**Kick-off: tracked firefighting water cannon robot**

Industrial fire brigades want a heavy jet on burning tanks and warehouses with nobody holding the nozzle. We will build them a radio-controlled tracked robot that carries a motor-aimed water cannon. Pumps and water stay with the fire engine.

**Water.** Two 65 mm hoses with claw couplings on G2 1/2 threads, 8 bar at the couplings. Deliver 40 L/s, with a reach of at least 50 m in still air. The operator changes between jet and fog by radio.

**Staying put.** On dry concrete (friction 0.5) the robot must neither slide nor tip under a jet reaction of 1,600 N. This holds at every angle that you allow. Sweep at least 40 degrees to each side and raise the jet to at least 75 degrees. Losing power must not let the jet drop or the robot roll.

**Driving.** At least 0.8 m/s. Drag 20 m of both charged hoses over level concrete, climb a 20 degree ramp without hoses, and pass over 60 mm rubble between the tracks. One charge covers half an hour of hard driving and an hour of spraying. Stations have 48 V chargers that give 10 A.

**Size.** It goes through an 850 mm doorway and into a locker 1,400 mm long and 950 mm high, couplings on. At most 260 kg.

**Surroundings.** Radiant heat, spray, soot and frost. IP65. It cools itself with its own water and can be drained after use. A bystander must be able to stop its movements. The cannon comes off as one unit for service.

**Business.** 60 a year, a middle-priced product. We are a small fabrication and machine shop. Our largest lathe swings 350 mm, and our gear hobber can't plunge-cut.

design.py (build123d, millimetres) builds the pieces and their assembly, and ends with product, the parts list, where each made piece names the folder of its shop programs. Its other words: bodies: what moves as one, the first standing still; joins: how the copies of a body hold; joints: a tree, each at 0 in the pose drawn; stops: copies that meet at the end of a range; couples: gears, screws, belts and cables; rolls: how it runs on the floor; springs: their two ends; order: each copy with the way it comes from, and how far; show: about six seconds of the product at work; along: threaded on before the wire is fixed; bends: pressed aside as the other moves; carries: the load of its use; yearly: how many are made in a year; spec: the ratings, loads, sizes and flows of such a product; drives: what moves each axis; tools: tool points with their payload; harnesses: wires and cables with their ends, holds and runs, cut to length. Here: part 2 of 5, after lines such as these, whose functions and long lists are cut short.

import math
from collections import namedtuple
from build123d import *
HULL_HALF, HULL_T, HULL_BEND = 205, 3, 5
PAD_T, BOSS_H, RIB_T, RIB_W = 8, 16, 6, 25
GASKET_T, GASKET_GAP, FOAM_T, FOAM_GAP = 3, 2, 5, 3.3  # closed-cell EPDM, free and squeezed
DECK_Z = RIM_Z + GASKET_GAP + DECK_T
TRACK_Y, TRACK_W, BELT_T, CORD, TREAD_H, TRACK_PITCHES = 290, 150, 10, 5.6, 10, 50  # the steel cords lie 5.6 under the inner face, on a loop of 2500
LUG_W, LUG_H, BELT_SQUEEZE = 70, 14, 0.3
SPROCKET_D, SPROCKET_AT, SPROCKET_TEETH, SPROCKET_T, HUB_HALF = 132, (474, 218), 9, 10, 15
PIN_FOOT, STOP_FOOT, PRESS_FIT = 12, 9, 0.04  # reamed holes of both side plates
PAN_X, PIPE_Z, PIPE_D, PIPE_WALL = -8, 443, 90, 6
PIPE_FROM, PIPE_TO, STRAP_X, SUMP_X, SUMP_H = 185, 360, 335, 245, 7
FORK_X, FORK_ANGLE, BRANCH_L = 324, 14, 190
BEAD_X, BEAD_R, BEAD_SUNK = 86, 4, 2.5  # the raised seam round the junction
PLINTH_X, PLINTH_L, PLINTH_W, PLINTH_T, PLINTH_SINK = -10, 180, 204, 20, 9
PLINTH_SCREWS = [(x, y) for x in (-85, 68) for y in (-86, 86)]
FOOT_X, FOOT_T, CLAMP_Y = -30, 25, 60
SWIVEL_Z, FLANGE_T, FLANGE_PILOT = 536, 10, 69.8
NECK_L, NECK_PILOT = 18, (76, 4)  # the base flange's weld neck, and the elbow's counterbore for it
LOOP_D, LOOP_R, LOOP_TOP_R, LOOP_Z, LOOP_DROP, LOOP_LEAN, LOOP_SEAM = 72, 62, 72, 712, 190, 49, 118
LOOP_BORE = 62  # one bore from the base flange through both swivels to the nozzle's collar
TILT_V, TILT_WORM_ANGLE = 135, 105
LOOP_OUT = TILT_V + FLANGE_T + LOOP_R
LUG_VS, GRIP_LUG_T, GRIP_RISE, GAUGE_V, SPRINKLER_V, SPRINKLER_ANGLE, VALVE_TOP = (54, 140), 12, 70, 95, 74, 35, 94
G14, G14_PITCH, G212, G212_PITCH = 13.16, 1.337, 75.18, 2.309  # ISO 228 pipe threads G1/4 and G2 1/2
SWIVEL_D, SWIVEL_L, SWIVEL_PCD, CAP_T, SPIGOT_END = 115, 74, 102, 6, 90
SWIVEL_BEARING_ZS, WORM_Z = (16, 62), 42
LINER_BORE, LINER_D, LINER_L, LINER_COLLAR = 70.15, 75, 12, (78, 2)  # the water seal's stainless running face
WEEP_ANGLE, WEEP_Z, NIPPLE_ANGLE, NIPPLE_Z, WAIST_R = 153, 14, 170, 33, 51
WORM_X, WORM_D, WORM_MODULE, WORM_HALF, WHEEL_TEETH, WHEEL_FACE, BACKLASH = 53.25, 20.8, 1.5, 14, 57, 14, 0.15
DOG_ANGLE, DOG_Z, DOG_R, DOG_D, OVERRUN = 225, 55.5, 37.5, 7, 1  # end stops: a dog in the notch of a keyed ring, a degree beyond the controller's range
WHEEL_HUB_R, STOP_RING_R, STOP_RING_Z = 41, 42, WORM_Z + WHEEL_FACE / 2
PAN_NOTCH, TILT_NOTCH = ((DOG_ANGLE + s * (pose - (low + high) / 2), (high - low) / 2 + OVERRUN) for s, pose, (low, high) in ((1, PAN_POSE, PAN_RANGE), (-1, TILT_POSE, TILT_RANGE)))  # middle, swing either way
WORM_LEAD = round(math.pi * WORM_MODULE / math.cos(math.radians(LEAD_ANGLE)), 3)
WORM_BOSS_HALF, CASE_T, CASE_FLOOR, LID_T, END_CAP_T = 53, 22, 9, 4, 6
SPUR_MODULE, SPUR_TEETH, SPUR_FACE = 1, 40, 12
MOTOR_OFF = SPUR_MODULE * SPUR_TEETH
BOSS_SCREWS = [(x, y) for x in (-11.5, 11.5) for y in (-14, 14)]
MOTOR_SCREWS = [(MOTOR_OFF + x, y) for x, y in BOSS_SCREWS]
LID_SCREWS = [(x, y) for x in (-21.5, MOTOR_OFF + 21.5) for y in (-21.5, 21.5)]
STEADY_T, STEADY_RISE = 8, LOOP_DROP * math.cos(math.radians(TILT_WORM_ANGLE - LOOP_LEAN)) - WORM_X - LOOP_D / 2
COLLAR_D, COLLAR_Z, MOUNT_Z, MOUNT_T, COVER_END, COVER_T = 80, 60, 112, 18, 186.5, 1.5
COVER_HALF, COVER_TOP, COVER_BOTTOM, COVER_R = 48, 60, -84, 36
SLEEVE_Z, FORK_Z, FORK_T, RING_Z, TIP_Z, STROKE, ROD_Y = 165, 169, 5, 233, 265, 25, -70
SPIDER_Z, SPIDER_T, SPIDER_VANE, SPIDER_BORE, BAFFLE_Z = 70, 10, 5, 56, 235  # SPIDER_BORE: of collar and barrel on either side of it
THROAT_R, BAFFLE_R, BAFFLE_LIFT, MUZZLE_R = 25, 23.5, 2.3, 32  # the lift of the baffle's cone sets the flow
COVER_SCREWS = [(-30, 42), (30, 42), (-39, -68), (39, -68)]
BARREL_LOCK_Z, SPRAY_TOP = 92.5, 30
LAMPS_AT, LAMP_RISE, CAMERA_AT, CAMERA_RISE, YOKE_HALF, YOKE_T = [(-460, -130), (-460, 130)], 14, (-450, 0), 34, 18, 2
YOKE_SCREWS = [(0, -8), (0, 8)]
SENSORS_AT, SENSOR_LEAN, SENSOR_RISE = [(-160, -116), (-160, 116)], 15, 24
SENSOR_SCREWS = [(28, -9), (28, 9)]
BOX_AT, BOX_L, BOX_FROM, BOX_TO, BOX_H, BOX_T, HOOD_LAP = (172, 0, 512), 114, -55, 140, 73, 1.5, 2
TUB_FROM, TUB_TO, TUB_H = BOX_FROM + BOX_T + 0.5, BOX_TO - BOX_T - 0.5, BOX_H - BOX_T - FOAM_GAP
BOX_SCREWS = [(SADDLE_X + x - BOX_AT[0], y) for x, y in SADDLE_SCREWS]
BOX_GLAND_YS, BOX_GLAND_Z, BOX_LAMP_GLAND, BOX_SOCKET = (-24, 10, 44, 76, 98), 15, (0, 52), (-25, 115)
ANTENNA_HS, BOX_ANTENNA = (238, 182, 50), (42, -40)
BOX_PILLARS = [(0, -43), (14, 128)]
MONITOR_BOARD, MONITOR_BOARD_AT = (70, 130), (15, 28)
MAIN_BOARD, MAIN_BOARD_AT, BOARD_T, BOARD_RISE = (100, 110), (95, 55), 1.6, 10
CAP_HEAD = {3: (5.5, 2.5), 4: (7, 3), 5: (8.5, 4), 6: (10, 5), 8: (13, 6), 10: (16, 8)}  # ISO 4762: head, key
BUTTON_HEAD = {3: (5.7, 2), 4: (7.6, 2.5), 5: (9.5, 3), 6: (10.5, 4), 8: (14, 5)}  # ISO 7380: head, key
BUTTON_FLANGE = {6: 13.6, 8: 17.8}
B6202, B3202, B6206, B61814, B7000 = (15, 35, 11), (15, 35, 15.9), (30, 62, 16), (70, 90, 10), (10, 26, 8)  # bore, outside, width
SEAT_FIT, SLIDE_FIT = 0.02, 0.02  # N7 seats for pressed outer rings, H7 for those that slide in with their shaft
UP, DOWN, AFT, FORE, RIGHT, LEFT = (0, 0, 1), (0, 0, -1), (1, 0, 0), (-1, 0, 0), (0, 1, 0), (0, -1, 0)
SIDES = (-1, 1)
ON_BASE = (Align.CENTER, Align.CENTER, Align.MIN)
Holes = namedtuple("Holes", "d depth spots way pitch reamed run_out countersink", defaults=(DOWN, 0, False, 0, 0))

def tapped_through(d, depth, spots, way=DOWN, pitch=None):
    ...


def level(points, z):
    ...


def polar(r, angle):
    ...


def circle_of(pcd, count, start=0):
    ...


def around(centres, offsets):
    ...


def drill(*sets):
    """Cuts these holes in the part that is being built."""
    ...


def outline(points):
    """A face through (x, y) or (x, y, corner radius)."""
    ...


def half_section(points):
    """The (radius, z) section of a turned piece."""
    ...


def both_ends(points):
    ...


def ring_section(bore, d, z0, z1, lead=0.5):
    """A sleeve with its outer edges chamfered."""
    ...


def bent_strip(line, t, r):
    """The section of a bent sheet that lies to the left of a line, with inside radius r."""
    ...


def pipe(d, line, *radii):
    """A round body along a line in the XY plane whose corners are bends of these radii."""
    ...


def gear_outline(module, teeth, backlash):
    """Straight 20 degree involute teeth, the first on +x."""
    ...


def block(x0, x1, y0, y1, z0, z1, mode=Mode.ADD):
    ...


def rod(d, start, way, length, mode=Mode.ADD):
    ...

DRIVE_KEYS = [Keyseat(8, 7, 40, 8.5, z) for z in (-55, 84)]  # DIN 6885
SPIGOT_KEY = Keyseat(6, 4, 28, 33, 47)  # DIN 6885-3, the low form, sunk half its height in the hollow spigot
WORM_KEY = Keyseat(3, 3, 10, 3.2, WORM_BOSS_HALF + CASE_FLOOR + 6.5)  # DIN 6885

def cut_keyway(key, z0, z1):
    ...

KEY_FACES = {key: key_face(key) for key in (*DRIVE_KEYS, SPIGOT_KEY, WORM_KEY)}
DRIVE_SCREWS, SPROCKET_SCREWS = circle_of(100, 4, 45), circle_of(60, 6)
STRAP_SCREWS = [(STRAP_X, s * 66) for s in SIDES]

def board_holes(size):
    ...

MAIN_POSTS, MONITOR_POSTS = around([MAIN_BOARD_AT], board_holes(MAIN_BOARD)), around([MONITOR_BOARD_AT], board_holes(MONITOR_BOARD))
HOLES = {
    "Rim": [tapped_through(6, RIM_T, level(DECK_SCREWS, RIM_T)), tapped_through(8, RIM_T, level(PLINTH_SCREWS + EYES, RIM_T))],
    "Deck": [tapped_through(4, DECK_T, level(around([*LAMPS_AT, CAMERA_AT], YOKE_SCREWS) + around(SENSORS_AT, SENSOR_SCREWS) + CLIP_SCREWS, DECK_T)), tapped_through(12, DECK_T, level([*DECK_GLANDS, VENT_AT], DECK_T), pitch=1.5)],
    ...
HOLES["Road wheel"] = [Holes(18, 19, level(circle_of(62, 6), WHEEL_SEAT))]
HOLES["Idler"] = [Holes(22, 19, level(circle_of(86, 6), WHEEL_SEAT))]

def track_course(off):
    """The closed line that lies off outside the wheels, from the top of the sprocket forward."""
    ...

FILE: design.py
def make_track():
    cord, half = track_course(CORD), TRACK_W / 2
    top = BELT_T + TREAD_H + 1
    with BuildPart() as tread:  # x along the track, y outward from its inner face
        extrude(Plane.XZ.offset(4 - BELT_T) * outline(both_ends([(-17, 22), (-11, 34), (-9, half), (9, half), (11, 34), (17, 22)])), TREAD_H + 5, dir=RIGHT)
        extrude(Plane.ZY * outline([(-half, 0), (half, 0), (half, top - 5), (half - 14, top), (14 - half, top), (-half, top - 5)]), 20, both=True, mode=Mode.INTERSECT)
    with BuildPart() as lug:
        extrude(outline([(-10, 2), (10, 2), (4.5, -LUG_H), (-4.5, -LUG_H)]), LUG_W / 2, both=True)
        extrude(Plane.ZY * outline([(-LUG_W / 2, 2), (LUG_W / 2, 2), (LUG_W / 2 - 6, -LUG_H), (6 - LUG_W / 2, -LUG_H)]), 20, both=True, mode=Mode.INTERSECT)
    pitches = []
    for k in range(TRACK_PITCHES):
        way = cord.tangent_at(k / TRACK_PITCHES)
        pitches.append(Plane(cord.position_at(k / TRACK_PITCHES), x_dir=-way, z_dir=UP).location * Pos(0, -CORD, 0))
    with BuildPart() as track:
        extrude(Face(track_course(BELT_T), [track_course(-BELT_SQUEEZE)]), half, both=True)
        add([at * piece.part for at in pitches for piece in (tread, lug)])
        extrude(Face(track_course(BELT_T + TREAD_H)), TRACK_W, both=True, mode=Mode.INTERSECT)
    return track.part


def make_sprocket_plate():
    r = SPROCKET_D / 2
    with BuildPart() as plate:
        with BuildSketch():
            Circle(r)
            with PolarLocations(0, SPROCKET_TEETH, 90):
                add(outline([(r + 1, -14), (r + 1, 14), (r - LUG_H - 1.5, 6, 4), (r - LUG_H - 1.5, -6, 4)]), mode=Mode.SUBTRACT)
            Circle(19.15, mode=Mode.SUBTRACT)
        extrude(amount=SPROCKET_T)
        drill(*HOLES["Sprocket plate"])
    return plate.part


HOLES["Sprocket plate"] = [Holes(6.6, 11, level(SPROCKET_SCREWS, SPROCKET_T))]


def make_sprocket_hub():
    with BuildPart() as hub:
        revolve(half_section(both_ends([(37, HUB_HALF - 0.5), (36.5, HUB_HALF), (19, HUB_HALF), (19, 27.5), (18.5, 28), (13, 28), (12.5, 27.5)])))
        cut_keyway(DRIVE_KEYS[1], -28, 28)
        drill(*HOLES["Sprocket hub"])
    return hub.part


def make_bearing_sleeve():  # between the outer rings
    with BuildPart() as sleeve:
        revolve(ring_section(56, B6206[1] - 0.2, DRIVE_BEARING_ZS[0] + B6206[2], DRIVE_BEARING_ZS[1], 0.3))
    return sleeve.part


def make_drive_shaft():  # z = 0 is the hull's outer face
    with BuildPart() as shaft:
        revolve(half_section([(0, -85), (11.49, -85), (12.49, -84), (12.49, -17), (14.5, -17), (15.005, -16.5), (15.005, 1), (18.5, 1), (18.5, 22), (15.005, 22), (15.005, 55), (14.3, 57), (12.49, 57), (12.49, 111), (11.49, 112), (0, 112)]))
        for key in DRIVE_KEYS:
            extrude(KEY_FACES[key], key.height, mode=Mode.SUBTRACT)
        drill(*HOLES["Drive shaft"])
    return shaft.part


FACE_GROOVE, DRIVE_GROOVE, GROOVE_W, GROOVE_H = 86, 116.5, 3.4, 2  # for O-rings of 2.5 mm cord


def face_groove(mean):
    inner, outer = (mean - GROOVE_W) / 2, (mean + GROOVE_W) / 2
    return half_section([(inner, 0), (outer, 0), (outer, GROOVE_H), (inner, GROOVE_H)])


def seal_groove(r, z, depth=GROOVE_H):
    return [(r, z - GROOVE_W / 2), (r - depth, z - GROOVE_W / 2), (r - depth, z + GROOVE_W / 2), (r, z + GROOVE_W / 2)]


DRIVE_BEARING_ZS = (-15, 22)


def make_drive_housing():
    seat = (B6206[1] + SLIDE_FIT) / 2
    with BuildPart() as housing:
        revolve(half_section([(31.5, -22), (35.47, -22), (35.97, -21.5), (35.97, 0), (62.5, 0), (62.5, 9), (61.5, 10), (38, 10), (38, 47), (35, 50), (20, 50), (20, 48), (23.5, 48), (23.5, 40.5), (24, 40), (27.5, 40), (27.5, 38), (seat, 38),
                              (seat, -15.05), (32.5, -15.05), (32.5, -17.2), (seat, -17.2), (seat, -21.5)]))
        revolve(face_groove(DRIVE_GROOVE), mode=Mode.SUBTRACT)
        drill(*HOLES["Drive housing"])
    return housing.part


# ======== Fixed waterway. Castings part on their XY plane; "more" lengthens a body's open ends, for stock and core prints

def make_plinth():
    with BuildPart() as plinth:
        with BuildSketch():
            with Locations((PLINTH_X, 0)):
                RectangleRounded(PLINTH_L, PLINTH_W, 4)
        extrude(amount=PLINTH_T)
        for spot in level(PLINTH_SCREWS, PLINTH_T):
            rod(15, spot, DOWN, PLINTH_SINK, Mode.SUBTRACT)
        drill(*HOLES["Plinth"])
    return plinth.part


def make_foot():
    with BuildPart() as foot:
        half = [(-36, 76, 4), (44, 76, 4), (44, 55, 3), (22, 55, 10)]
        extrude(outline([(FOOT_X + x, y, r) for x, y, r in half] + [(FOOT_X + x, -y, r) for x, y, r in reversed(half)]), FOOT_T)
        drill(*HOLES["Foot"])
    return foot.part


def make_clamp_screw():
    with BuildPart() as screw:
        revolve(half_section([(0, -42), (3.8, -42), (5, -40.8), (5, -22), (3.9, -22), (3.9, -19), (5, -19), (5, 0), (9, 0), (9, 44), (12, 44), (12, 51), (11, 52), (0, 52)]))
        for s in SIDES:  # spanner flats
            with Locations((0, s * 13, 44)):
                Box(24, 4, 8, align=ON_BASE, mode=Mode.SUBTRACT)
    return screw.part


ELBOW_D, ELBOW_BORE, ELBOW_R, ELBOW_L, ELBOW_H = 84, 72, 60, PIPE_FROM - PAN_X, SWIVEL_Z - FLANGE_T - NECK_L - PIPE_Z
PEDESTAL_Y, GUSSET_X = DECK_Z + PLINTH_T + FOOT_T - PIPE_Z, -54


def base_elbow_body(d, more=0):
    with BuildPart() as body:
        add(pipe(d, [(100, 0), (0, 0), (0, ELBOW_H + more)], ELBOW_R))
        wide = (d + PIPE_D - ELBOW_D) / 2
        revolve(Plane.XZ * outline([(100, 0), (100, d / 2), (150, wide), (ELBOW_L + more, wide), (ELBOW_L + more, 0)]), Axis.X)
        if d == ELBOW_D:
            rod(38, (-18, PEDESTAL_Y - more, 0), RIGHT, 62 + more)
            fillet(body.edges(Select.NEW), 2.5)
            with BuildSketch():  # gusset ahead of the pedestal
                add(outline([(GUSSET_X, PEDESTAL_Y - more - 1), (-24, PEDESTAL_Y - more - 1), (-24, 16), (-30, 26), (GUSSET_X, PEDESTAL_Y + 2)]))
            extrude(amount=6, both=True, taper=3)
            block(-70, 0, -70, PEDESTAL_Y - more, -8, 8, Mode.SUBTRACT)
    return body.part


def make_base_elbow():
    with BuildPart() as elbow:
        add(base_elbow_body(ELBOW_D))
        add(base_elbow_body(ELBOW_BORE, 1), mode=Mode.SUBTRACT)
        rod(NECK_PILOT[0], (0, ELBOW_H, 0), LEFT, NECK_PILOT[1], Mode.SUBTRACT)
    return elbow.part


def make_feed_pipe():
    with BuildPart() as tube:
        with BuildSketch():
            Circle(PIPE_D / 2)
            Circle(PIPE_D / 2 - PIPE_WALL, mode=Mode.SUBTRACT)
        extrude(amount=PIPE_TO - PIPE_FROM)
        drill(*HOLES["Feed pipe"])
    return tube.part


def make_drain_boss():  # under the feed pipe, flush with its bore
    with BuildPart() as boss:
        revolve(half_section([(5.9, -PIPE_WALL), (9.4, -PIPE_WALL), (9.9, 0.5 - PIPE_WALL), (9.9, 0), (12, 0), (12, SUMP_H - 0.5), (11.5, SUMP_H), (5.9, SUMP_H)]))
        drill(*HOLES["Drain boss"])
    return boss.part


def junction_body(wall=0, more=0):
    start, r = PIPE_TO - FORK_X, PIPE_D / 2 - wall
    with BuildPart() as body:
        revolve(Plane.XZ * outline([(start - more, 0), (start - more, r), (start + 14, r, 40), (start + 40, r + 4, 40), (118 - wall / 2, r + 4, 20), (158 - 4 * wall, 24, 10), (158 - 4 * wall, 0)]), Axis.X)
        for s in SIDES:
            way = Vector(*polar(1, s * FORK_ANGLE))
            rod(70 - 2 * wall, way * 52, way, BRANCH_L - 52 + more)
            if not wall:
                with Locations(Plane(way * (BEAD_X + 8), x_dir=way.cross(Vector(0, 0, s)), z_dir=way)):
                    Torus(35 - BEAD_SUNK, BEAD_R)
        if not wall:
            with Locations(Plane.YZ.offset(BEAD_X)):
                Torus(r + 4 - BEAD_SUNK, BEAD_R)
    return body.part


def make_junction():
    with BuildPart() as junction:
        add(junction_body())
        add(junction_body(PIPE_WALL, 1), mode=Mode.SUBTRACT)
    return junction.part


def make_inlet_nipple():  # G2 1/2 male, ISO 228
    with BuildPart() as nipple:
        revolve(half_section([(29, 0), (35, 0), (39, 4), (39, 18), (35.5, 18), (35.5, 23), (G212 / 2, 23), (G212 / 2, 36), (G212 / 2 - 2, 38), (29, 38)]))
    return nipple.part


def make_pipe_cradle():
    with BuildPart() as cradle:
        with BuildSketch():
            add(outline([(-36, DECK_Z - PIPE_Z), (36, DECK_Z - PIPE_Z), (36, -32), (-36, -32)]))
            Circle(PIPE_D / 2, mode=Mode.SUBTRACT)
            with Locations((0, DECK_Z - PIPE_Z)):  # arch for the trunk cable
                RectangleRounded(52, 38, 9, mode=Mode.SUBTRACT)
        extrude(amount=6, both=True)
    return cradle.part


STRAP_T, STRAP_W, STRAP_HALF, STRAP_TOP = 4, 30, 78, PIPE_D / 2 + FOAM_GAP
HOLES["Pipe strap"] = [tapped_through(4, STRAP_T, [(y, STRAP_TOP + STRAP_T, x) for x, y in YOKE_SCREWS], LEFT), Holes(6.6, 5, [(y, DECK_Z - PIPE_Z, 0) for _, y in STRAP_SCREWS], RIGHT)]


def make_pipe_strap():
    side, foot = PIPE_D / 2 + 0.5, DECK_Z - PIPE_Z
    with BuildPart() as strap:
        extrude(bent_strip([(-STRAP_HALF, foot), (-side, foot), (-side, STRAP_TOP), (side, STRAP_TOP), (side, foot), (STRAP_HALF, foot)], STRAP_T, STRAP_T), STRAP_W / 2, both=True)
        drill(*HOLES["Pipe strap"])
    return strap.part


def make_box_saddle():
    with BuildPart() as saddle:
        with BuildSketch():
            add(outline([(-32, 35), (32, 35), (32, BOX_AT[2] - PIPE_Z), (-32, BOX_AT[2] - PIPE_Z)]))
            Circle(PIPE_D / 2, mode=Mode.SUBTRACT)
        extrude(amount=12, both=True)
        drill(*HOLES["Box saddle"])
    return saddle.part


# ======== Swivel

def flange_face():
    """From the bore over pilot, sealing face and rim to the face that the screws bear on."""
    r = SWIVEL_D / 2
    return [(LOOP_BORE / 2, 2), (FLANGE_PILOT / 2 - 0.5, 2), (FLANGE_PILOT / 2, 1.5), (FLANGE_PILOT / 2, 0), (r - 0.5, 0), (r, -0.5), (r, 1 - FLANGE_T), (r - 1, -FLANGE_T)]


def make_base_flange():  # its neck is bevelled for a butt weld 6 below the screws' heads; its lip centres it in the elbow and backs the root
    neck, lip, seam = ELBOW_D / 2, NECK_PILOT[0] / 2 - 0.1, -FLANGE_T - NECK_L
    end = seam - NECK_PILOT[1] + 0.5
    with BuildPart() as flange:
        revolve(half_section([*flange_face(), (neck + 1.5, -FLANGE_T), (neck, -FLANGE_T - 1.5), (neck, seam + 6), (neck - 3, seam), (lip, seam), (lip, end + 0.5), (lip - 0.5, end), (lip - 1.9, end), (LOOP_BORE / 2, -4)]))
        drill(*HOLES["Base flange"])
    return flange.part


def make_swivel_flange():
    with BuildPart() as flange:
        revolve(half_section([*flange_face(), (LOOP_BORE / 2 + 1, -FLANGE_T), (LOOP_BORE / 2, -4)]))
        drill(*HOLES["Swivel flange"])
    return flange.part


SWIVEL_BORES = [(LINER_D, 0), (85, LINER_L), (B61814[1] + SLIDE_FIT, SWIVEL_BEARING_ZS[0])]  # diameter, from z
SWIVEL_CORE = 63


def swivel_body(more=0):
    r, reach = SWIVEL_D / 2, WORM_BOSS_HALF + more
    with BuildPart() as body:
        revolve(half_section([(0, -more), (r, -more), (r, 22, 2), (WAIST_R, 26, 3), (WAIST_R, 40, 3), (r, 45, 2), (r, SWIVEL_L + more), (0, SWIVEL_L + more)]))
        for s in SIDES:  # the worm's boss, with draft from the middle
            for y in (0, s * reach):
                with BuildSketch(Plane.XZ.offset(y)):
                    with Locations((WORM_X, WORM_Z)):
                        RectangleRounded(38 - abs(y) / 25, 43 - abs(y) / 25, 6 - abs(y) / 50)
            loft(ruled=True)
    return body.part


def make_swivel_housing():
    with BuildPart() as housing:
        add(swivel_body())
        for d, z in SWIVEL_BORES:
            rod(d, (0, 0, z), UP, SWIVEL_L, Mode.SUBTRACT)
        revolve(half_section([(0, SWIVEL_L - 1), (B61814[1] / 2, SWIVEL_L - 1), (B61814[1] / 2 + 1, SWIVEL_L), (0, SWIVEL_L)]), mode=Mode.SUBTRACT)
        rod(LINER_COLLAR[0] + 0.3, (0, 0, 0), UP, LINER_COLLAR[1], Mode.SUBTRACT)
        rod(B7000[1] + SLIDE_FIT / 2, (WORM_X, -WORM_BOSS_HALF, WORM_Z), RIGHT, 2 * WORM_BOSS_HALF, Mode.SUBTRACT)
        revolve(face_groove(FACE_GROOVE), mode=Mode.SUBTRACT)
        drill(*HOLES["Swivel housing"])
    return housing.part


def make_seal_liner():
    bore, r, (collar, step) = LINER_BORE / 2, (LINER_D + 2 * PRESS_FIT) / 2, LINER_COLLAR
    with BuildPart() as liner:
        revolve(half_section([(bore, 0.1), (collar / 2, 0.1), (collar / 2, step), (r, step), (r, LINER_L - 0.5), (r - 0.5, LINER_L), (bore + 0.6, LINER_L), (bore, LINER_L - 1.6)]))
    return liner.part


def make_swivel_cap():  # it goes on from the spigot's free end, and the cone at its top leads the dirt seal in
    r = SWIVEL_D / 2
    with BuildPart() as cap:
        revolve(half_section([(38.2, CAP_T), (37.6, CAP_T - 1.3), (37.6, 0.3), (38.4, -0.5), (42.5, -0.5), (42.5, -1.85), (44.55, -1.85), (44.95, -1.45), (44.95, 0), (r - 0.5, 0), (r, 0.5), (r, CAP_T - 1), (r - 1, CAP_T)]))
        drill(*HOLES["Swivel cap"])
    return cap.part


SPIGOT_SEAT, SPIGOT_GROOVE_H = B61814[0] / 2 + 0.005, 1.9
SPIGOT_CLIP = (67, 78, 2.5)  # DIN 471, 70: groove's diameter, outside, thickness
SPIGOT_SEALS = [(34.9, 7), (37.4, SWIVEL_L + 3)]  # radius, z; these lands stay clear of liner and cap when the jet cocks the spigot in its bearings


def make_spigot():
    r, (low, high), ((nose, _), (land, _)) = SPIGOT_SEAT, SWIVEL_BEARING_ZS, SPIGOT_SEALS
    water, dirt = (seal_groove(*seal, SPIGOT_GROOVE_H) for seal in SPIGOT_SEALS)
    with BuildPart() as spigot:
        revolve(half_section([(LOOP_BORE / 2, 2.5), (nose - 0.7, 2.5), (nose, 3.2), *water, (nose, low - 2.65), (SPIGOT_CLIP[0] / 2, low - 2.65), (SPIGOT_CLIP[0] / 2, low), (r, low), (r, high + B61814[2]), (land, high + B61814[2]), *dirt, (land, SPIGOT_END - 1), (land - 1, SPIGOT_END), (LOOP_BORE / 2, SPIGOT_END)]))
        extrude(KEY_FACES[SPIGOT_KEY], SPIGOT_KEY.height, mode=Mode.SUBTRACT)
    return spigot.part


STOP_RING_H, NOTCH_R, NOTCH_Z = SWIVEL_BEARING_ZS[1] - STOP_RING_Z, DOG_R - 0.4, DOG_Z - STOP_RING_Z - DOG_D / 2 - 1


def stop_ring_blank():
    bore, r = B61814[0] / 2 + 0.06, STOP_RING_R
    return half_section([(bore, 0.5), (bore + 0.5, 0), (r - 1, 0), (r, 1), (r, STOP_RING_H - 1), (r - 3.5, STOP_RING_H), (bore + 0.5, STOP_RING_H), (bore, STOP_RING_H - 0.5)])


def notch_wedge(middle, swing):
    """Its flanks lie flat on the dog at either end of the swing."""
    apex = polar(-DOG_D / 2 / math.sin(math.radians(swing)), middle)
    return [apex, *around([apex], [polar(80, middle + s * swing) for s in SIDES])]


def stop_ring(notch):
    with BuildPart() as ring:
        revolve(stop_ring_blank())
        cut_keyway(SPIGOT_KEY, 0, STOP_RING_H)
        with BuildSketch(Plane.XY.offset(NOTCH_Z)):
            add(outline(notch_wedge(*notch)))
            Circle(NOTCH_R, mode=Mode.SUBTRACT)
        extrude(amount=STOP_RING_H, mode=Mode.SUBTRACT)
    return ring.part


def make_pan_stop_ring():
    return stop_ring(PAN_NOTCH)


def make_tilt_stop_ring():  # neither motor nor hand can lower the jet to where it would push the robot back
    return stop_ring(TILT_NOTCH)


WHEEL_R, WHEEL_HUB = WORM_X - WORM_D / 2, WORM_Z - SWIVEL_BEARING_ZS[0] - B61814[2]
WORM_TIP, WORM_ROOT, WORM_SHAFT_END = WORM_D / 2 + WORM_MODULE, WORM_D / 2 - 1.25 * WORM_MODULE, 104
WORM_NECK = 7  # radius of the shaft beside the thread
WORM_RUN_OUT = WORM_HALF + WORM_TIP - WORM_NECK  # the thread ends on 45 degree cones, which leave it no feather edge


def worm_gap(r):
    """Width of the worm's groove at a radius."""
    return WORM_LEAD / 2 + 2 * (r - WORM_D / 2) * math.tan(math.radians(20))


def wheel_flank(z, side, r):
    """The point of the wheel, z from the worm's plane, that the worm's flank touches at its radius r."""
    x = math.sqrt(r ** 2 - z ** 2)
    along = WORM_LEAD * math.atan2(z, x) / math.tau + side * (WORM_LEAD - worm_gap(r) + BACKLASH) / 2
    depth = x - WORM_D / 2
    touch = depth / (WORM_LEAD * z / math.tau / r ** 2 + side * math.tan(math.radians(20)) * x / r)
    return polar(math.hypot(WHEEL_R - depth, touch), 180 / WHEEL_TEETH + math.degrees(math.atan2(touch, WHEEL_R - depth) - (touch - along) / WHEEL_R))


def tooth_space(z):
    """Mouth, middle and foot of one flank, the root, and the other flank out again."""
    mouth = math.hypot(WORM_ROOT + 0.1, z)
    fall, rise = ([wheel_flank(z, side, r) for r in (mouth, (mouth + WORM_TIP) / 2, WORM_TIP)] for side in SIDES)
    root = polar(WORM_X - math.sqrt(WORM_TIP ** 2 - z ** 2) - WORM_MODULE / 4, math.degrees(math.atan2(fall[2][1] + rise[2][1], fall[2][0] + rise[2][0])))
    points = [(*point, z) for point in (*fall, root, *rise[::-1])]
    return Wire([*(Edge.make_three_point_arc(*points[k:k + 3]) for k in (0, 2, 4)), Edge.make_line(points[6], points[0])])


def make_worm_wheel():  # throated: its teeth wrap the worm and touch it along lines, in grease
    r, bore, side = WHEEL_R + WORM_MODULE, B61814[0] / 2 + 0.015, WHEEL_FACE / 2
    space = Solid.make_loft([tooth_space((side + 0.2) * k / 4) for k in range(-4, 5)])
    with BuildPart() as wheel:
        revolve(half_section([(bore, side - 0.5), (bore + 0.5, side), (r, side), (r, -side), (WHEEL_HUB_R, -side), (WHEEL_HUB_R, -WHEEL_HUB), (bore + 0.5, -WHEEL_HUB), (bore, 0.5 - WHEEL_HUB)]))
        with PolarLocations(0, WHEEL_TEETH):
            add(space, mode=Mode.SUBTRACT)
        cut_keyway(SPIGOT_KEY, -WHEEL_HUB, side)
    return wheel.part


def worm_blank():
    shoulder, journal = WORM_BOSS_HALF + 2 - B7000[2], 5.005
    middle = [(WORM_TIP, WORM_HALF), (WORM_NECK, WORM_RUN_OUT), (WORM_NECK, shoulder), (journal, shoulder)]
    return half_section([(0, -shoulder - 8), (4.5, -shoulder - 8), (journal, -shoulder - 7.5), *[(r, -z) for r, z in reversed(middle)], *middle, (journal, WORM_SHAFT_END - 1), (4.4, WORM_SHAFT_END), (0, WORM_SHAFT_END)])


def make_worm():  # single start, right-handed
    groove = half_section([(r, s * worm_gap(r) / 2) for r, s in ((WORM_ROOT, -1), (WORM_TIP + 0.3, -1), (WORM_TIP + 0.3, 1), (WORM_ROOT, 1))])
    turn = Solid.sweep(groove, Wire([Edge.make_helix(WORM_LEAD, WORM_LEAD, WORM_D / 2)]), is_frenet=True)
    with BuildPart() as worm:
        revolve(Rot(0, 0, 100) * worm_blank())
        for k in range(-4, 4):
            add(Pos(0, 0, k * WORM_LEAD) * turn, mode=Mode.SUBTRACT, clean=False)
        extrude(KEY_FACES[WORM_KEY], WORM_KEY.height, mode=Mode.SUBTRACT, clean=False)
        block(4, 6, -5, 5, WORM_SHAFT_END - 18, WORM_SHAFT_END, Mode.SUBTRACT)  # flat for the set screw
    return worm.part


def make_spur_gear():
    with BuildPart() as gear:
        extrude(gear_outline(SPUR_MODULE, SPUR_TEETH, 0.08), SPUR_FACE)
        Cylinder(5.015, SPUR_FACE, align=ON_BASE, mode=Mode.SUBTRACT)
        cut_keyway(WORM_KEY, 0, SPUR_FACE)
    return gear.part


def case_outline():
    return outline([(-26, -26, 5), (MOTOR_OFF + 26, -26, 5), (MOTOR_OFF + 26, 26, 5), (-26, 26, 5)])


def make_gear_case():
    with BuildPart() as case:
        extrude(case_outline(), CASE_T)
        with BuildSketch(Plane.XY.offset(CASE_FLOOR)):
            with Locations((MOTOR_OFF / 2, 0)):
                SlotCenterToCenter(MOTOR_OFF, 46)
        extrude(amount=CASE_T, mode=Mode.SUBTRACT)
        for spot in level(BOSS_SCREWS + MOTOR_SCREWS, CASE_FLOOR):
            rod(8, spot, DOWN, 4.5, Mode.SUBTRACT)
        for x in (0, MOTOR_OFF):
            rod(20, (x, 0, 0), UP, CASE_FLOOR, Mode.SUBTRACT)
        rod(B7000[1] + 0.05, (0, 0, 0), UP, 2, Mode.SUBTRACT)  # pilot on the worm's bearing
        drill(*HOLES["Gear case"])
    return case.part


def make_gear_lid():
    with BuildPart() as lid:
        extrude(case_outline(), LID_T)
        drill(*HOLES["Gear lid"])
    return lid.part


HOLES["Gear lid"].append(Holes(4.5, 5, level(LID_SCREWS, LID_T)))


def make_worm_cap():
    with BuildPart() as cap:
        with BuildSketch():
            RectangleRounded(36, 41, 5)
        extrude(amount=END_CAP_T)
        rod(B7000[1] + 0.05, (0, 0, 0), UP, 2.05, Mode.SUBTRACT)  # it sets the two angular-contact bearings face to face, with 0.05 of end float
        rod(20, (0, 0, 0), UP, 3, Mode.SUBTRACT)
        drill(*HOLES["Worm cap"])
    return cap.part


def make_override_shaft():
    with BuildPart() as shaft:
        revolve(half_section([(5.05, 0.5), (5.55, 0), (9.5, 0), (10, 0.5), (10, 86), (6, 90), (6, 169), (5, 170), (0, 170), (0, 25), (5.05, 22)]))
        for s in SIDES:  # flats for a hand crank
            with Locations((0, s * 6, 155)):
                Box(14, 4, 15, align=ON_BASE, mode=Mode.SUBTRACT)
        rod(5, (10, 0, 10), FORE, 7, Mode.SUBTRACT)
    return shaft.part


# ======== Pan link

def riser_body(d, more=0):
    with BuildPart() as body:
        add(pipe(d, [(0, SWIVEL_Z + SPIGOT_END - LOOP_Z - more), (0, 0), (LOOP_SEAM + more, 0)], LOOP_R))
        if d == LOOP_D:
            rod(24, (GAUGE_V, 20, 0), RIGHT, 22 + more)
            fillet(body.edges(Select.NEW), 3)
    return body.part


def make_riser():
    with BuildPart() as riser:
        add(riser_body(LOOP_D))
        add(riser_body(LOOP_BORE, 1), mode=Mode.SUBTRACT)
        drill(*HOLES["Riser"])
    return riser.part


def loop_body(d, more=0):
    return pipe(d, [(LOOP_SEAM - more, 0), (LOOP_OUT, 0), (LOOP_OUT, -LOOP_DROP), (TILT_V + FLANGE_T - more, -LOOP_DROP)], LOOP_TOP_R, LOOP_R)


def make_loop():
    with BuildPart() as loop:
        add(loop_body(LOOP_D))
        add(loop_body(LOOP_BORE, 1), mode=Mode.SUBTRACT)
        drill(*HOLES["Loop"])
    return loop.part


def make_grip_lug():
    with BuildPart() as lug:
        with BuildSketch():
            add(outline([(-21, 20), (21, 20), (15, 46, 20), (17, GRIP_RISE), (-17, GRIP_RISE), (-15, 46, 20)]))
            with Locations((0, GRIP_RISE)):
                Circle(19)
            Circle(LOOP_D / 2, mode=Mode.SUBTRACT)
        extrude(amount=GRIP_LUG_T)
        drill(*HOLES["Grip lug"])
    return lug.part


def make_steady():  # it takes a hand's side force off the override shaft
    with BuildPart() as steady:
        extrude(outline([(-STEADY_RISE, -16.5), (16.5, -16.5, 16), (16.5, 16.5, 16), (-STEADY_RISE, 16.5)]), STEADY_T)
        drill(*HOLES["Steady"])
    return steady.part

def make_grip():
    rings = [p for z in range(16, 90, 16) for p in ((16, z), (15, z), (15, z + 3), (16, z + 3))]
    with BuildPart() as grip:
        revolve(half_section([(0, -12), (4.7, -12), (6, -10.7), (6, -3), (4.7, -3), (4.7, 0), (15.5, 0), (16, 0.5), *rings, (16, 98), (14, 100), (9, 100), (9, 40), (0, 34.6)]))
    return grip.part


def make_sprinkler_boss():  # a second one holds the loop's drain plug
    foot, seat = LOOP_BORE / 2, LOOP_D / 2
    with BuildPart() as boss:
        revolve(half_section([(5.9, foot), (9.4, foot), (9.9, foot + 0.5), (9.9, seat), (12, seat), (12, 49.5), (11.5, 50), (5.9, 50)]))
        drill(*HOLES["Sprinkler boss"])
    return boss.part


STALK_D, STALK_WALL, STALK_LEGS, STALK_R, STALK_THREADS = 13.5, 2.3, (32, 24), 27, (18, 10)  # DN8 pipe, G1/4 at both ends


def stalk_path():
    with BuildLine() as path:
        leg = Line((0, 0), polar(STALK_LEGS[0], SPRINKLER_ANGLE))
        bend = CenterArc(leg @ 1 + Vector(polar(STALK_R, SPRINKLER_ANGLE + 90)), STALK_R, SPRINKLER_ANGLE - 90, 90 - SPRINKLER_ANGLE)
        Line(bend @ 1, bend @ 1 + Vector(0, STALK_LEGS[1]))
    return Plane.XZ * path.wire()


def make_stalk():
    path = stalk_path()
    with BuildPart() as stalk:
        with BuildSketch(Plane(path @ 0, z_dir=path % 0)):
            Circle(STALK_D / 2)
            Circle(STALK_D / 2 - STALK_WALL, mode=Mode.SUBTRACT)
        sweep(path=path)
        for end, run in zip((0, 1), STALK_THREADS):
            add(Plane(path @ end, z_dir=(path % end) * (1 - 2 * end)).location * make_ring(G14, STALK_D + 1, run), mode=Mode.SUBTRACT)
    return stalk.part


def make_spray_head():  # six jets rise beside its neck, 0.5 L/s in all at 8 bar
    with BuildPart() as head:
        revolve(half_section([(0, 0), (10, 0), (11, 1), (11, 9), (10.3, 9), (10.3, 11), (11, 11), (11, 16), (7, 21), (3.5, 21), (3.5, SPRAY_TOP), (0, SPRAY_TOP)]))
        drill(*HOLES["Spray head"])
    return head.part


SKIRT, SKIRT_NOTCH = [(7, 0), (11, -2.8), (12.4, -5.8)], 6  # radius and z of its inside


def make_spray_deflector():  # it spreads the jets: 35 degrees down through its notches, as a curtain round the robot, and 65 down off its teeth, onto monitor and deck
    with BuildPart() as deflector:
        revolve(half_section([(2.25, 0), *SKIRT, (13.4, SKIRT[-1][1]), (13.4, 0), (11, 2), (2.25, 2)]))
        with Locations((0, 0, SKIRT[1][1] - 2)), PolarLocations(0, 3):
            Box(30, SKIRT_NOTCH, 4, mode=Mode.SUBTRACT)
    return deflector.part


# ======== Tilt link and nozzle

OUTLET_D, OUTLET_R = 76, TILT_V - SPIGOT_END
VANE_R, VANE_T, VANE_ARC = 39, 4, 74  # the turning vane in the outlet elbow
BARREL_SEALS = [(30.95, 85), (30.95, 214)]  # radius, z


def outlet_body(d, more=0):
    return pipe(d, [(OUTLET_R + more, 0), (0, 0), (0, COLLAR_Z + more)], OUTLET_R)


def outlet_passage(more):
    """A cast-in vane, with round ends and draft for the core box, parts the tight bend into two easy ones."""
    with BuildPart() as passage:
        add(outlet_body(LOOP_BORE, more))
        with BuildSketch():
            with BuildLine(mode=Mode.PRIVATE):
                middle = CenterArc((OUTLET_R, OUTLET_R), VANE_R, 225 - VANE_ARC / 2, VANE_ARC)
            SlotArc(middle, VANE_T)
        extrude(amount=OUTLET_D / 2, both=True, taper=-1, mode=Mode.SUBTRACT)
    return passage.part


def make_outlet_elbow():
    with BuildPart() as elbow:
        add(outlet_body(OUTLET_D))
        add(outlet_passage(1), mode=Mode.SUBTRACT)
    return elbow.part


def make_outlet_collar():  # M68 x 1.5 inside; an O-ring on its shoulder holds the spider against the barrel
    with BuildPart() as collar:
        revolve(half_section([(LOOP_BORE / 2, COLLAR_Z), (38, COLLAR_Z), (COLLAR_D / 2, COLLAR_Z + 2), (COLLAR_D / 2, MOUNT_Z - 0.5), (COLLAR_D / 2 - 0.5, MOUNT_Z), (34.5, MOUNT_Z), (34, MOUNT_Z - 0.5), (34, 95), (34.3, 95), (34.3, 91), (32, 91), (31, 89), (31, SPIDER_Z - 2), (SPIDER_BORE / 2 - 0.5, SPIDER_Z - 2), (SPIDER_BORE / 2 - 0.5, 66)]))
        drill(*HOLES["Outlet collar"])
    return collar.part


def make_barrel():
    shoulder = MOUNT_Z + MOUNT_T
    with BuildPart() as barrel:
        revolve(half_section([(THROAT_R, 150), (27, 82), (SPIDER_BORE / 2, 80), (30.25, 80), (30.95, 80.7), *seal_groove(*BARREL_SEALS[0]), (30.95, 95), (33, 95), (34, 96), (34, 110), (32.8, 110), (32.8, 114), (34, 114), (34, shoulder), (39, shoulder), (39, shoulder + 8), (30.95, shoulder + 8), *seal_groove(*BARREL_SEALS[1]), (30.95, BAFFLE_Z + 4.3), (30.25, BAFFLE_Z + 5), (29.9, BAFFLE_Z + 5), (THROAT_R + 1.2, BAFFLE_Z + 2.8), (THROAT_R, BAFFLE_Z + 0.7)]))
        for s in SIDES:  # spanner flats
            with Locations((s * 39.5, 0, shoulder)):
                Box(4, 40, 8, align=ON_BASE, mode=Mode.SUBTRACT)
    return barrel.part


def make_spider():  # three vanes that straighten the flow and carry the stem
    with BuildPart() as spider:
        with BuildSketch() as vanes:
            with PolarLocations(16, 3, 90):
                Rectangle(32, SPIDER_VANE)
            Circle(10.5)
            fillet(vanes.vertices().filter_by(lambda v: Vector(v).length < 11), 5)
            Circle(30.9, mode=Mode.INTERSECT)
        extrude(amount=SPIDER_T)
        drill(*HOLES["Spider"])
    return spider.part


STEM_THREADS = [(SPIDER_Z + SPIDER_T - 2.5, SPIDER_Z - 14), (BAFFLE_Z + 2.5, BAFFLE_Z + 13)]  # root, tip


def make_stem():
    low, high = ([(7, root - s * 2.5), (3.9, root - s * 2.5), (3.9, root), (5, root), (5, tip - s * 1.2), (3.8, tip), (0, tip)] for s, (root, tip) in zip(SIDES, STEM_THREADS))
    with BuildPart() as stem:
        revolve(half_section(low[::-1] + high))
    return stem.part


def make_baffle():  # its ring gap of 8.7 throws a 120 degree fog, which the sleeve turns into a jet
    with BuildPart() as baffle:
        revolve(half_section([(r, BAFFLE_Z + z) for r, z in ((0, 0), (7.5, 0), (8, BAFFLE_LIFT), (BAFFLE_R, BAFFLE_LIFT + 9), (BAFFLE_R, 17), (12, 22), (0, 22))]))
        drill(*HOLES["Baffle"])
    return baffle.part


def make_sleeve():  # its muzzle widens beyond the seal's travel, so that the jet passes the baffle's rim as freely as the fog
    with BuildPart() as sleeve:
        revolve(half_section([(32, SLEEVE_Z), (36.5, SLEEVE_Z), (37, SLEEVE_Z + 0.5), (37, FORK_Z), (34, FORK_Z), (34, FORK_Z + FORK_T + 0.2), (37, FORK_Z + FORK_T + 0.2), (37, RING_Z), (33.8, RING_Z), (33.8, RING_Z + 3), (35, RING_Z + 3), (35, RING_Z + 10), (33.8, RING_Z + 11.2), (33.8, TIP_Z - 0.4), (33.4, TIP_Z), (MUZZLE_R + 0.3, TIP_Z), (MUZZLE_R, TIP_Z - 0.3), (MUZZLE_R, BAFFLE_Z + 9), (31, BAFFLE_Z + 7), (31, SLEEVE_Z + 2)]))
    return sleeve.part


def make_spray_ring():  # M70 x 1.5 inside
    with BuildPart() as ring:
        revolve(ring_section(70, 138, RING_Z, RING_Z + 10, 2))
        drill(*HOLES["Spray ring"])
    return ring.part


def make_sleeve_fork():
    with BuildPart() as fork:
        with BuildSketch():
            add(outline([(-43, 14, 3), (-43, -28, 20), (-12, ROD_Y - 9, 8), (12, ROD_Y - 9, 8), (43, -28, 20), (43, 14, 3)]))
            with Locations((0, 20)):
                SlotCenterToCenter(40, 68.4, rotation=90, mode=Mode.SUBTRACT)
            with Locations((0, ROD_Y)):
                Circle(2.75, mode=Mode.SUBTRACT)
        extrude(amount=FORK_T)
    return fork.part


def cover_outline(bottom, corner):
    return outline([(-COVER_HALF, bottom, corner), (COVER_HALF, bottom, corner), (COVER_HALF, COVER_TOP, COVER_R), (-COVER_HALF, COVER_TOP, COVER_R)])


def make_actuator_mount():
    with BuildPart() as mount:
        extrude(cover_outline(COVER_BOTTOM - 12, 10), MOUNT_T)
        Cylinder(34.05, MOUNT_T, align=ON_BASE, mode=Mode.SUBTRACT)
        drill(*HOLES["Actuator mount"])
    return mount.part


COVER_L = COVER_END - MOUNT_Z - MOUNT_T


def make_cover_band():  # welded to the cover's face, and a little short of the mount
    foot = COVER_BOTTOM + 2 * COVER_T + 0.5
    with BuildPart() as band:
        extrude(Pos(0, 0, 0.4) * bent_strip([(COVER_HALF, foot), (COVER_HALF, COVER_TOP), (-COVER_HALF, COVER_TOP), (-COVER_HALF, foot)], COVER_T, COVER_R - COVER_T), COVER_L - COVER_T - 0.4)
    return band.part


def make_cover_face():
    with BuildPart() as face:
        extrude(Plane.YZ * bent_strip([(COVER_TOP, COVER_L), (COVER_BOTTOM, COVER_L), (COVER_BOTTOM, 0)], COVER_T, 2), COVER_HALF, both=True)
        extrude(cover_outline(COVER_BOTTOM - 12, 10), COVER_L, mode=Mode.INTERSECT)
        rod(75, (0, 0, COVER_L), DOWN, COVER_T, Mode.SUBTRACT)
        drill(Holes(4.5, COVER_T, level(COVER_SCREWS, COVER_L)))
    return face.part


# ======== Brackets, box and boards

def yoke(rise):
    side = YOKE_HALF + YOKE_T
    with BuildPart() as bracket:
        extrude(Plane.YZ * bent_strip([(-side, rise + 9), (-side, 0), (side, 0), (side, rise + 9)], YOKE_T, YOKE_T), 13, both=True)
        fillet(bracket.edges().filter_by(Axis.Y).group_by(Axis.Z)[-1], 8)
        rod(5.5, (0, -side, rise), RIGHT, 2 * side, Mode.SUBTRACT)
        drill(Holes(4.5, YOKE_T, level(YOKE_SCREWS, YOKE_T)))
    return bracket.part


def make_lamp_bracket():
    return yoke(LAMP_RISE)


def make_camera_bracket():
    return yoke(CAMERA_RISE)


SENSOR_SEAT = Rot(0, SENSOR_LEAN - 90, 0) * Pos(SENSOR_RISE, 0, 0)  # on the bracket's front face, z along the sensor


def make_sensor_bracket():
    with BuildPart() as bracket:
        extrude(Plane.XZ * bent_strip([polar(SENSOR_RISE + 16, 90 - SENSOR_LEAN), (0, 0), (36, 0)], YOKE_T, YOKE_T), 16, both=True)
        fillet(bracket.edges().filter_by(lambda e: abs(e.length - YOKE_T) < 0.01).group_by(Axis.Z)[-1], 15)
        add(SENSOR_SEAT * Solid.make_cylinder(6.2, 4, Plane.XY.offset(-3)), mode=Mode.SUBTRACT)
        drill(Holes(4.5, YOKE_T, level(SENSOR_SCREWS, YOKE_T)))
    return bracket.part


def make_box_base():
    end = BOX_L / 2
    with BuildPart() as base:
        extrude(Plane.XZ.offset(-TUB_FROM) * bent_strip([(-end, TUB_H), (-end, 0), (end, 0), (end, TUB_H)], BOX_T, 2), TUB_TO - TUB_FROM, dir=RIGHT)
        for y in BOX_GLAND_YS:
            rod(12.3, (-end, y, BOX_GLAND_Z), AFT, BOX_T, Mode.SUBTRACT)
        rod(12.3, (end, *BOX_LAMP_GLAND), FORE, BOX_T, Mode.SUBTRACT)
        for d, spots in ((6.6, BOX_SCREWS), (4.5, BOX_PILLARS), (4.2, MONITOR_POSTS), (20.4, [BOX_SOCKET])):
            drill(Holes(d, BOX_T, level(spots, BOX_T)))
    return base.part


def make_box_end():
    side = BOX_L / 2 - BOX_T
    with BuildPart() as plate:
        extrude(outline([(-side, TUB_H), (-side, BOX_T, 2), (side, BOX_T, 2), (side, TUB_H)]), BOX_T)
    return plate.part


def make_box_gasket():
    with BuildPart() as gasket:
        block(-BOX_L / 2 - HOOD_LAP, BOX_L / 2 + HOOD_LAP, TUB_FROM, TUB_TO, 0, FOAM_T)
        drill(Holes(8.4, FOAM_T, level(BOX_PILLARS, FOAM_T)), Holes(16, FOAM_T, level([BOX_ANTENNA], FOAM_T)))
    return gasket.part


def make_box_hood():
    with BuildPart() as hood:
        extrude(Plane.YZ * bent_strip([(BOX_TO, 0), (BOX_TO, BOX_H), (BOX_FROM, BOX_H), (BOX_FROM, 0)], BOX_T, 2), BOX_L / 2 + HOOD_LAP, both=True)
        drill(Holes(4.5, BOX_T, level(BOX_PILLARS, BOX_H)), Holes(12.3, BOX_T, level([BOX_ANTENNA], BOX_H)))
    return hood.part


def board(size):
    with BuildPart() as laminate:
        with BuildSketch():
            Rectangle(*size)
            with Locations(*board_holes(size)):
                Circle(1.6, mode=Mode.SUBTRACT)
        extrude(amount=BOARD_T)
    return laminate.part


def make_main_board():
    return board(MAIN_BOARD)


def make_monitor_board():
    return board(MONITOR_BOARD)


# ======== Standard parts

def shank(d, length):
    return [(d / 2, 0), (d / 2, 0.5 - length), (d / 2 - 0.5, -length), (0, -length)]


def hexagon(flats, z):
    return Pos(0, 0, z) * outline(circle_of(flats / math.cos(math.pi / 6), 6))


def make_cap_screw(d, length):
    head, key = CAP_HEAD[d]
    with BuildPart() as screw:
        revolve(half_section([(0, d), (head / 2 - d / 12, d), (head / 2, 0.9 * d), (head / 2, 0), *shank(d, length)]))
        extrude(hexagon(key, 0.45 * d), d, mode=Mode.SUBTRACT)
    return screw.part


def make_button_screw(d, length):
    head, key = BUTTON_HEAD[d]
    with BuildPart() as screw:
        revolve(half_section([(0, 0.55 * d), (0.22 * head, 0.55 * d), (0.4 * head, 0.33 * d), (head / 2, 0.08 * d), (head / 2, 0), *shank(d, length)]))
        extrude(hexagon(key, 0.2 * d), d, mode=Mode.SUBTRACT)
    return screw.part


def make_countersunk_screw(d, length):  # ISO 10642
    with BuildPart() as screw:
        revolve(half_section([(0, 0), (1.12 * d, 0), (d / 2, -0.62 * d), *shank(d, length)[1:]]))
        extrude(hexagon(BUTTON_HEAD[d][1], -0.4 * d), d, mode=Mode.SUBTRACT)
    return screw.part


def make_flanged_screw(d, length):  # ISO 7380-2
    with BuildPart() as screw:
        add(make_button_screw(d, length))
        Cylinder(BUTTON_FLANGE[d] / 2, 0.19 * d, align=ON_BASE)
    return screw.part


def make_set_screw(d, length):
    with BuildPart() as screw:
        revolve(half_section([(0, 0), *shank(d, length)]))
        extrude(hexagon(d / 2, -2.5), 3, mode=Mode.SUBTRACT)
    return screw.part


def make_dowel(d, length):
    with BuildPart() as pin:
        revolve(ring_section(0, d, 0, length, d / 10))
    return pin.part


def make_clinch_nut():
    with BuildPart() as nut:
        revolve(half_section([(2, -0.9), (2.7, -0.9), (2.7, 0), (3.95, 0), (3.95, 2), (2, 2)]))
    return nut.part


GREASE_NIPPLE_D = 6  # thread, major diameter
GREASE_NIPPLE_DEEP = 5.5  # length of the thread
GREASE_NIPPLE_AF = 7  # hexagon, across flats
GREASE_NIPPLE_BODY = 3  # height of the hexagon
GREASE_NIPPLE_ANGLE = 0  # the head's lean from the thread's axis
GREASE_NIPPLE_Z = 3  # height at which the head's axis leaves the thread's
GREASE_NIPPLE_OUT = 0  # along the head's axis to its foot
GREASE_NIPPLE_HEAD = 6.5  # diameter of the head's bead, which the coupler grips


def make_grease_nipple():
    lean = math.radians(GREASE_NIPPLE_ANGLE)
    along = (math.sin(lean), 0, math.cos(lean))
    with BuildPart() as nipple:
        Cylinder(GREASE_NIPPLE_D / 2, GREASE_NIPPLE_DEEP, align=(Align.CENTER, Align.CENTER, Align.MAX))
        chamfer(nipple.edges().group_by(Axis.Z)[0], 0.6)
        with BuildSketch():
            RegularPolygon(GREASE_NIPPLE_AF / 2, 6, major_radius=False, rotation=30)  # a flat faces +x
        extrude(amount=GREASE_NIPPLE_BODY)
        with BuildSketch(Plane(origin=(0, 0, GREASE_NIPPLE_Z), x_dir=(along[2], 0, -along[0]), z_dir=(0, -1, 0))):  # half the head
            f = GREASE_NIPPLE_OUT
            Polygon((0, 0), (3, 0), (3, f), (2.45, f + 1.4), (2.45, f + 2.8), (GREASE_NIPPLE_HEAD / 2, f + 3.8), (GREASE_NIPPLE_HEAD / 2, f + 4.9), (1.6, f + 7.5), (0, f + 7.5), align=None)
        revolve(axis=Axis((0, 0, GREASE_NIPPLE_Z), along))
        with Locations(Plane(origin=(0, 0, GREASE_NIPPLE_Z), x_dir=(along[2], 0, -along[0]), z_dir=along).offset(GREASE_NIPPLE_OUT + 7.5)):
            Cylinder(1, 1, mode=Mode.SUBTRACT)
            with Locations((0, 0, -0.9)):
                Sphere(0.9)  # the ball that closes it
        with Locations((0, 0, -GREASE_NIPPLE_DEEP)):
            Cylinder(1.25, GREASE_NIPPLE_DEEP + GREASE_NIPPLE_Z, align=(Align.CENTER, Align.CENTER, Align.MIN), mode=Mode.SUBTRACT)
    return nipple.part


def make_dog_screw():  # ISO 4028, M10 x 20
    with BuildPart() as screw:
        revolve(half_section([(0, 0), (5, 0), (5, -14), (DOG_D / 2, -15), *shank(DOG_D, 20)[1:]]))
        extrude(hexagon(5, -6), 6, mode=Mode.SUBTRACT)
    return screw.part


def make_nut(d, flats, height, insert=0):
    with BuildPart() as nut:
        extrude(hexagon(flats, 0), height)
        if insert:
            revolve(half_section([(0, height), (0.47 * flats, height), (0.4 * flats, height + insert), (0, height + insert)]))
        Cylinder(d / 2, height + insert, align=ON_BASE, mode=Mode.SUBTRACT)
    return nut.part


def make_ring(bore, d, height):
    with BuildPart() as ring:
        Cylinder(d / 2, height, align=ON_BASE)
        Cylinder(bore / 2, height, align=ON_BASE, mode=Mode.SUBTRACT)
    return ring.part


def make_inner_ring(bore, d, width):
    return make_ring(bore, bore + 0.32 * (d - bore), width)


def make_outer_ring(bore, d, width):  # with its balls and seals
    lip, land = (bore + 0.32 * (d - bore)) / 2 + 0.03, (d - 0.3 * (d - bore)) / 2
    with BuildPart() as ring:
        revolve(half_section([(lip, 0.4), (land, 0.4), (land, 0), (d / 2, 0), (d / 2, width), (land, width), (land, width - 0.4), (lip, width - 0.4)]))
    return ring.part


def make_bush():
    with BuildPart() as bush:
        revolve(half_section([(7.5, 1), (11.5, 1), (11.5, 0), (8.5, 0), (8.5, -7.4), (8.3, -8), (7.5, -8)]))
    return bush.part


def make_o_ring(bore):
    with BuildPart() as ring:
        Torus(bore / 2 + 1.25, 1.25)
    return ring.part


def make_shaft_seal(bore, d, width):
    with BuildPart() as seal:
        revolve(half_section([(bore / 2, 0), (bore / 2 + 1, 0), (bore / 2 + 1, width - 1.5), (d / 2 - 1, width - 1.5), (d / 2 - 1, 0), (d / 2, 0), (d / 2, width), (bore / 2, width)]))
    return seal.part


def make_circlip():  # DIN 471, 70 x 2.5
    with BuildPart() as clip:
        add(make_ring(*SPIGOT_CLIP))
        block(0, 40, -3, 3, 0, 2.5, Mode.SUBTRACT)
    return clip.part


def make_bore_circlip(bore, d, t):  # DIN 472
    with BuildPart() as clip:
        add(make_ring(bore, d, t))
        block(0, 40, -4, 4, 0, t, Mode.SUBTRACT)
    return clip.part


def make_key(key):
    with BuildPart() as bar:
        extrude(Pos(0, 0, -key.z) * KEY_FACES[key], key.height)
    return bar.part


def make_eye_bolt():  # the eye of DIN 580, M8
    with BuildPart() as bolt:
        revolve(half_section([(0, 6), (8, 6), (10, 3), (10, 0), *shank(8, 15)]))
        with Locations((0, 0, 18.5)):
            Torus(14, 4, rotation=(90, 0, 0))
    return bolt.part


def make_pillar(d, flats, length, stud):
    with BuildPart() as pillar:
        extrude(hexagon(flats, 0), length)
        rod(d, (0, 0, length), DOWN, 2.5 * d, Mode.SUBTRACT)
        if stud:
            rod(d, (0, 0, 0), DOWN, stud)
        else:
            rod(d, (0, 0, 0), UP, 2.5 * d, Mode.SUBTRACT)
    return pillar.part


def make_gland(bore=5.2):  # as it closes on its cable
    with BuildPart() as gland:
        revolve(half_section([(0, -6), (6, -6), (6, 0), (5.8, 0), (5.8, 14), (6.8, 14), (4.6, 19), (0, 19)]))
        extrude(hexagon(14, 0), 4.6)
        extrude(hexagon(14, 7), 7)
        Cylinder(bore / 2, 40, mode=Mode.SUBTRACT)
    return gland.part


def make_vent():
    with BuildPart() as vent:
        revolve(half_section([(0, 6), (7, 6), (8, 5), (8, 0), *shank(12, 10)]))
        extrude(hexagon(17, 0), 3.5)
        rod(7, (0, 0, 2), DOWN, 12, Mode.SUBTRACT)
    return vent.part


def make_p_clip():
    with BuildPart() as clip:
        rod(18.6, (0, -6, 9.3), RIGHT, 12)
        block(0, 20, -6, 6, 0, 1.6)
        rod(14, (0, -6, 9.3), RIGHT, 12, Mode.SUBTRACT)
        rod(4.3, (14, 0, 0), UP, 2, Mode.SUBTRACT)
    return clip.part


# ======== Bought units

DRIVE_FACE, DRIVE_AXIS_Z, DRIVE_END = -HULL_T - PAD_T, -65, -292  # from the hull's outer face and the sprocket's axis


def make_drive_gearbox():
    with BuildPart() as case:
        block(-55, 55, -55, 55, -110, -20)
        fillet(case.edges().filter_by(Axis.Z), 10)
        rod(118, (0, 0, DRIVE_FACE), DOWN, 19)
        rod(88, (-55, 0, DRIVE_AXIS_Z), FORE, 50)
        for d, depth in ((72, 12), (33, 14)):
            rod(d, (0, 0, DRIVE_FACE), DOWN, depth, Mode.SUBTRACT)
        rod(40.1, (0, 0, -25), DOWN, 81, Mode.SUBTRACT)
        drill(*HOLES["Drive gearbox"])
    return case.part


def make_drive_output():
    with BuildPart() as sleeve:
        revolve(ring_section(25, 40, -106, -25))
        cut_keyway(DRIVE_KEYS[0], -106, -25)
    return sleeve.part


def make_drive_motor():
    with BuildPart() as motor:
        block(-235, -105, -55, 55, DRIVE_AXIS_Z - 55, DRIVE_AXIS_Z + 55)
        chamfer(motor.edges().filter_by(Axis.X), 14)
    return motor.part


def make_drive_brake():  # with the encoder's cap
    with BuildPart() as brake:
        rod(87, (-235, 0, DRIVE_AXIS_Z), FORE, 37)
        rod(56, (DRIVE_END, 0, DRIVE_AXIS_Z), AFT, 20)
    return brake.part


GEARMOTOR_L = 104


def make_gearhead():
    with BuildPart() as head:
        block(-20.5, 20.5, -22, 22, -36, 0)
        chamfer(head.edges().filter_by(Axis.Z), 3)
        Cylinder(9.98, 3, align=ON_BASE)
        rod(10.1, (0, 0, 3), DOWN, 15, Mode.SUBTRACT)
        drill(*HOLES["Pan gearhead"])
    return head.part


def make_motor_can():
    with BuildPart() as can:
        revolve(half_section([(0, -36), (20.4, -36), (20.4, -40), (19.6, -40), (19.6, -88), (20.4, -88), (20.4, -GEARMOTOR_L, 3), (0, -GEARMOTOR_L)]))
    return can.part


def make_motor_shaft():  # with its key
    with BuildPart() as shaft:
        revolve(ring_section(0, 10, -12, CASE_T - 1))
        block(3, 6.2, -1.5, 1.5, CASE_FLOOR + 1.5, CASE_T - 2)
    return shaft.part
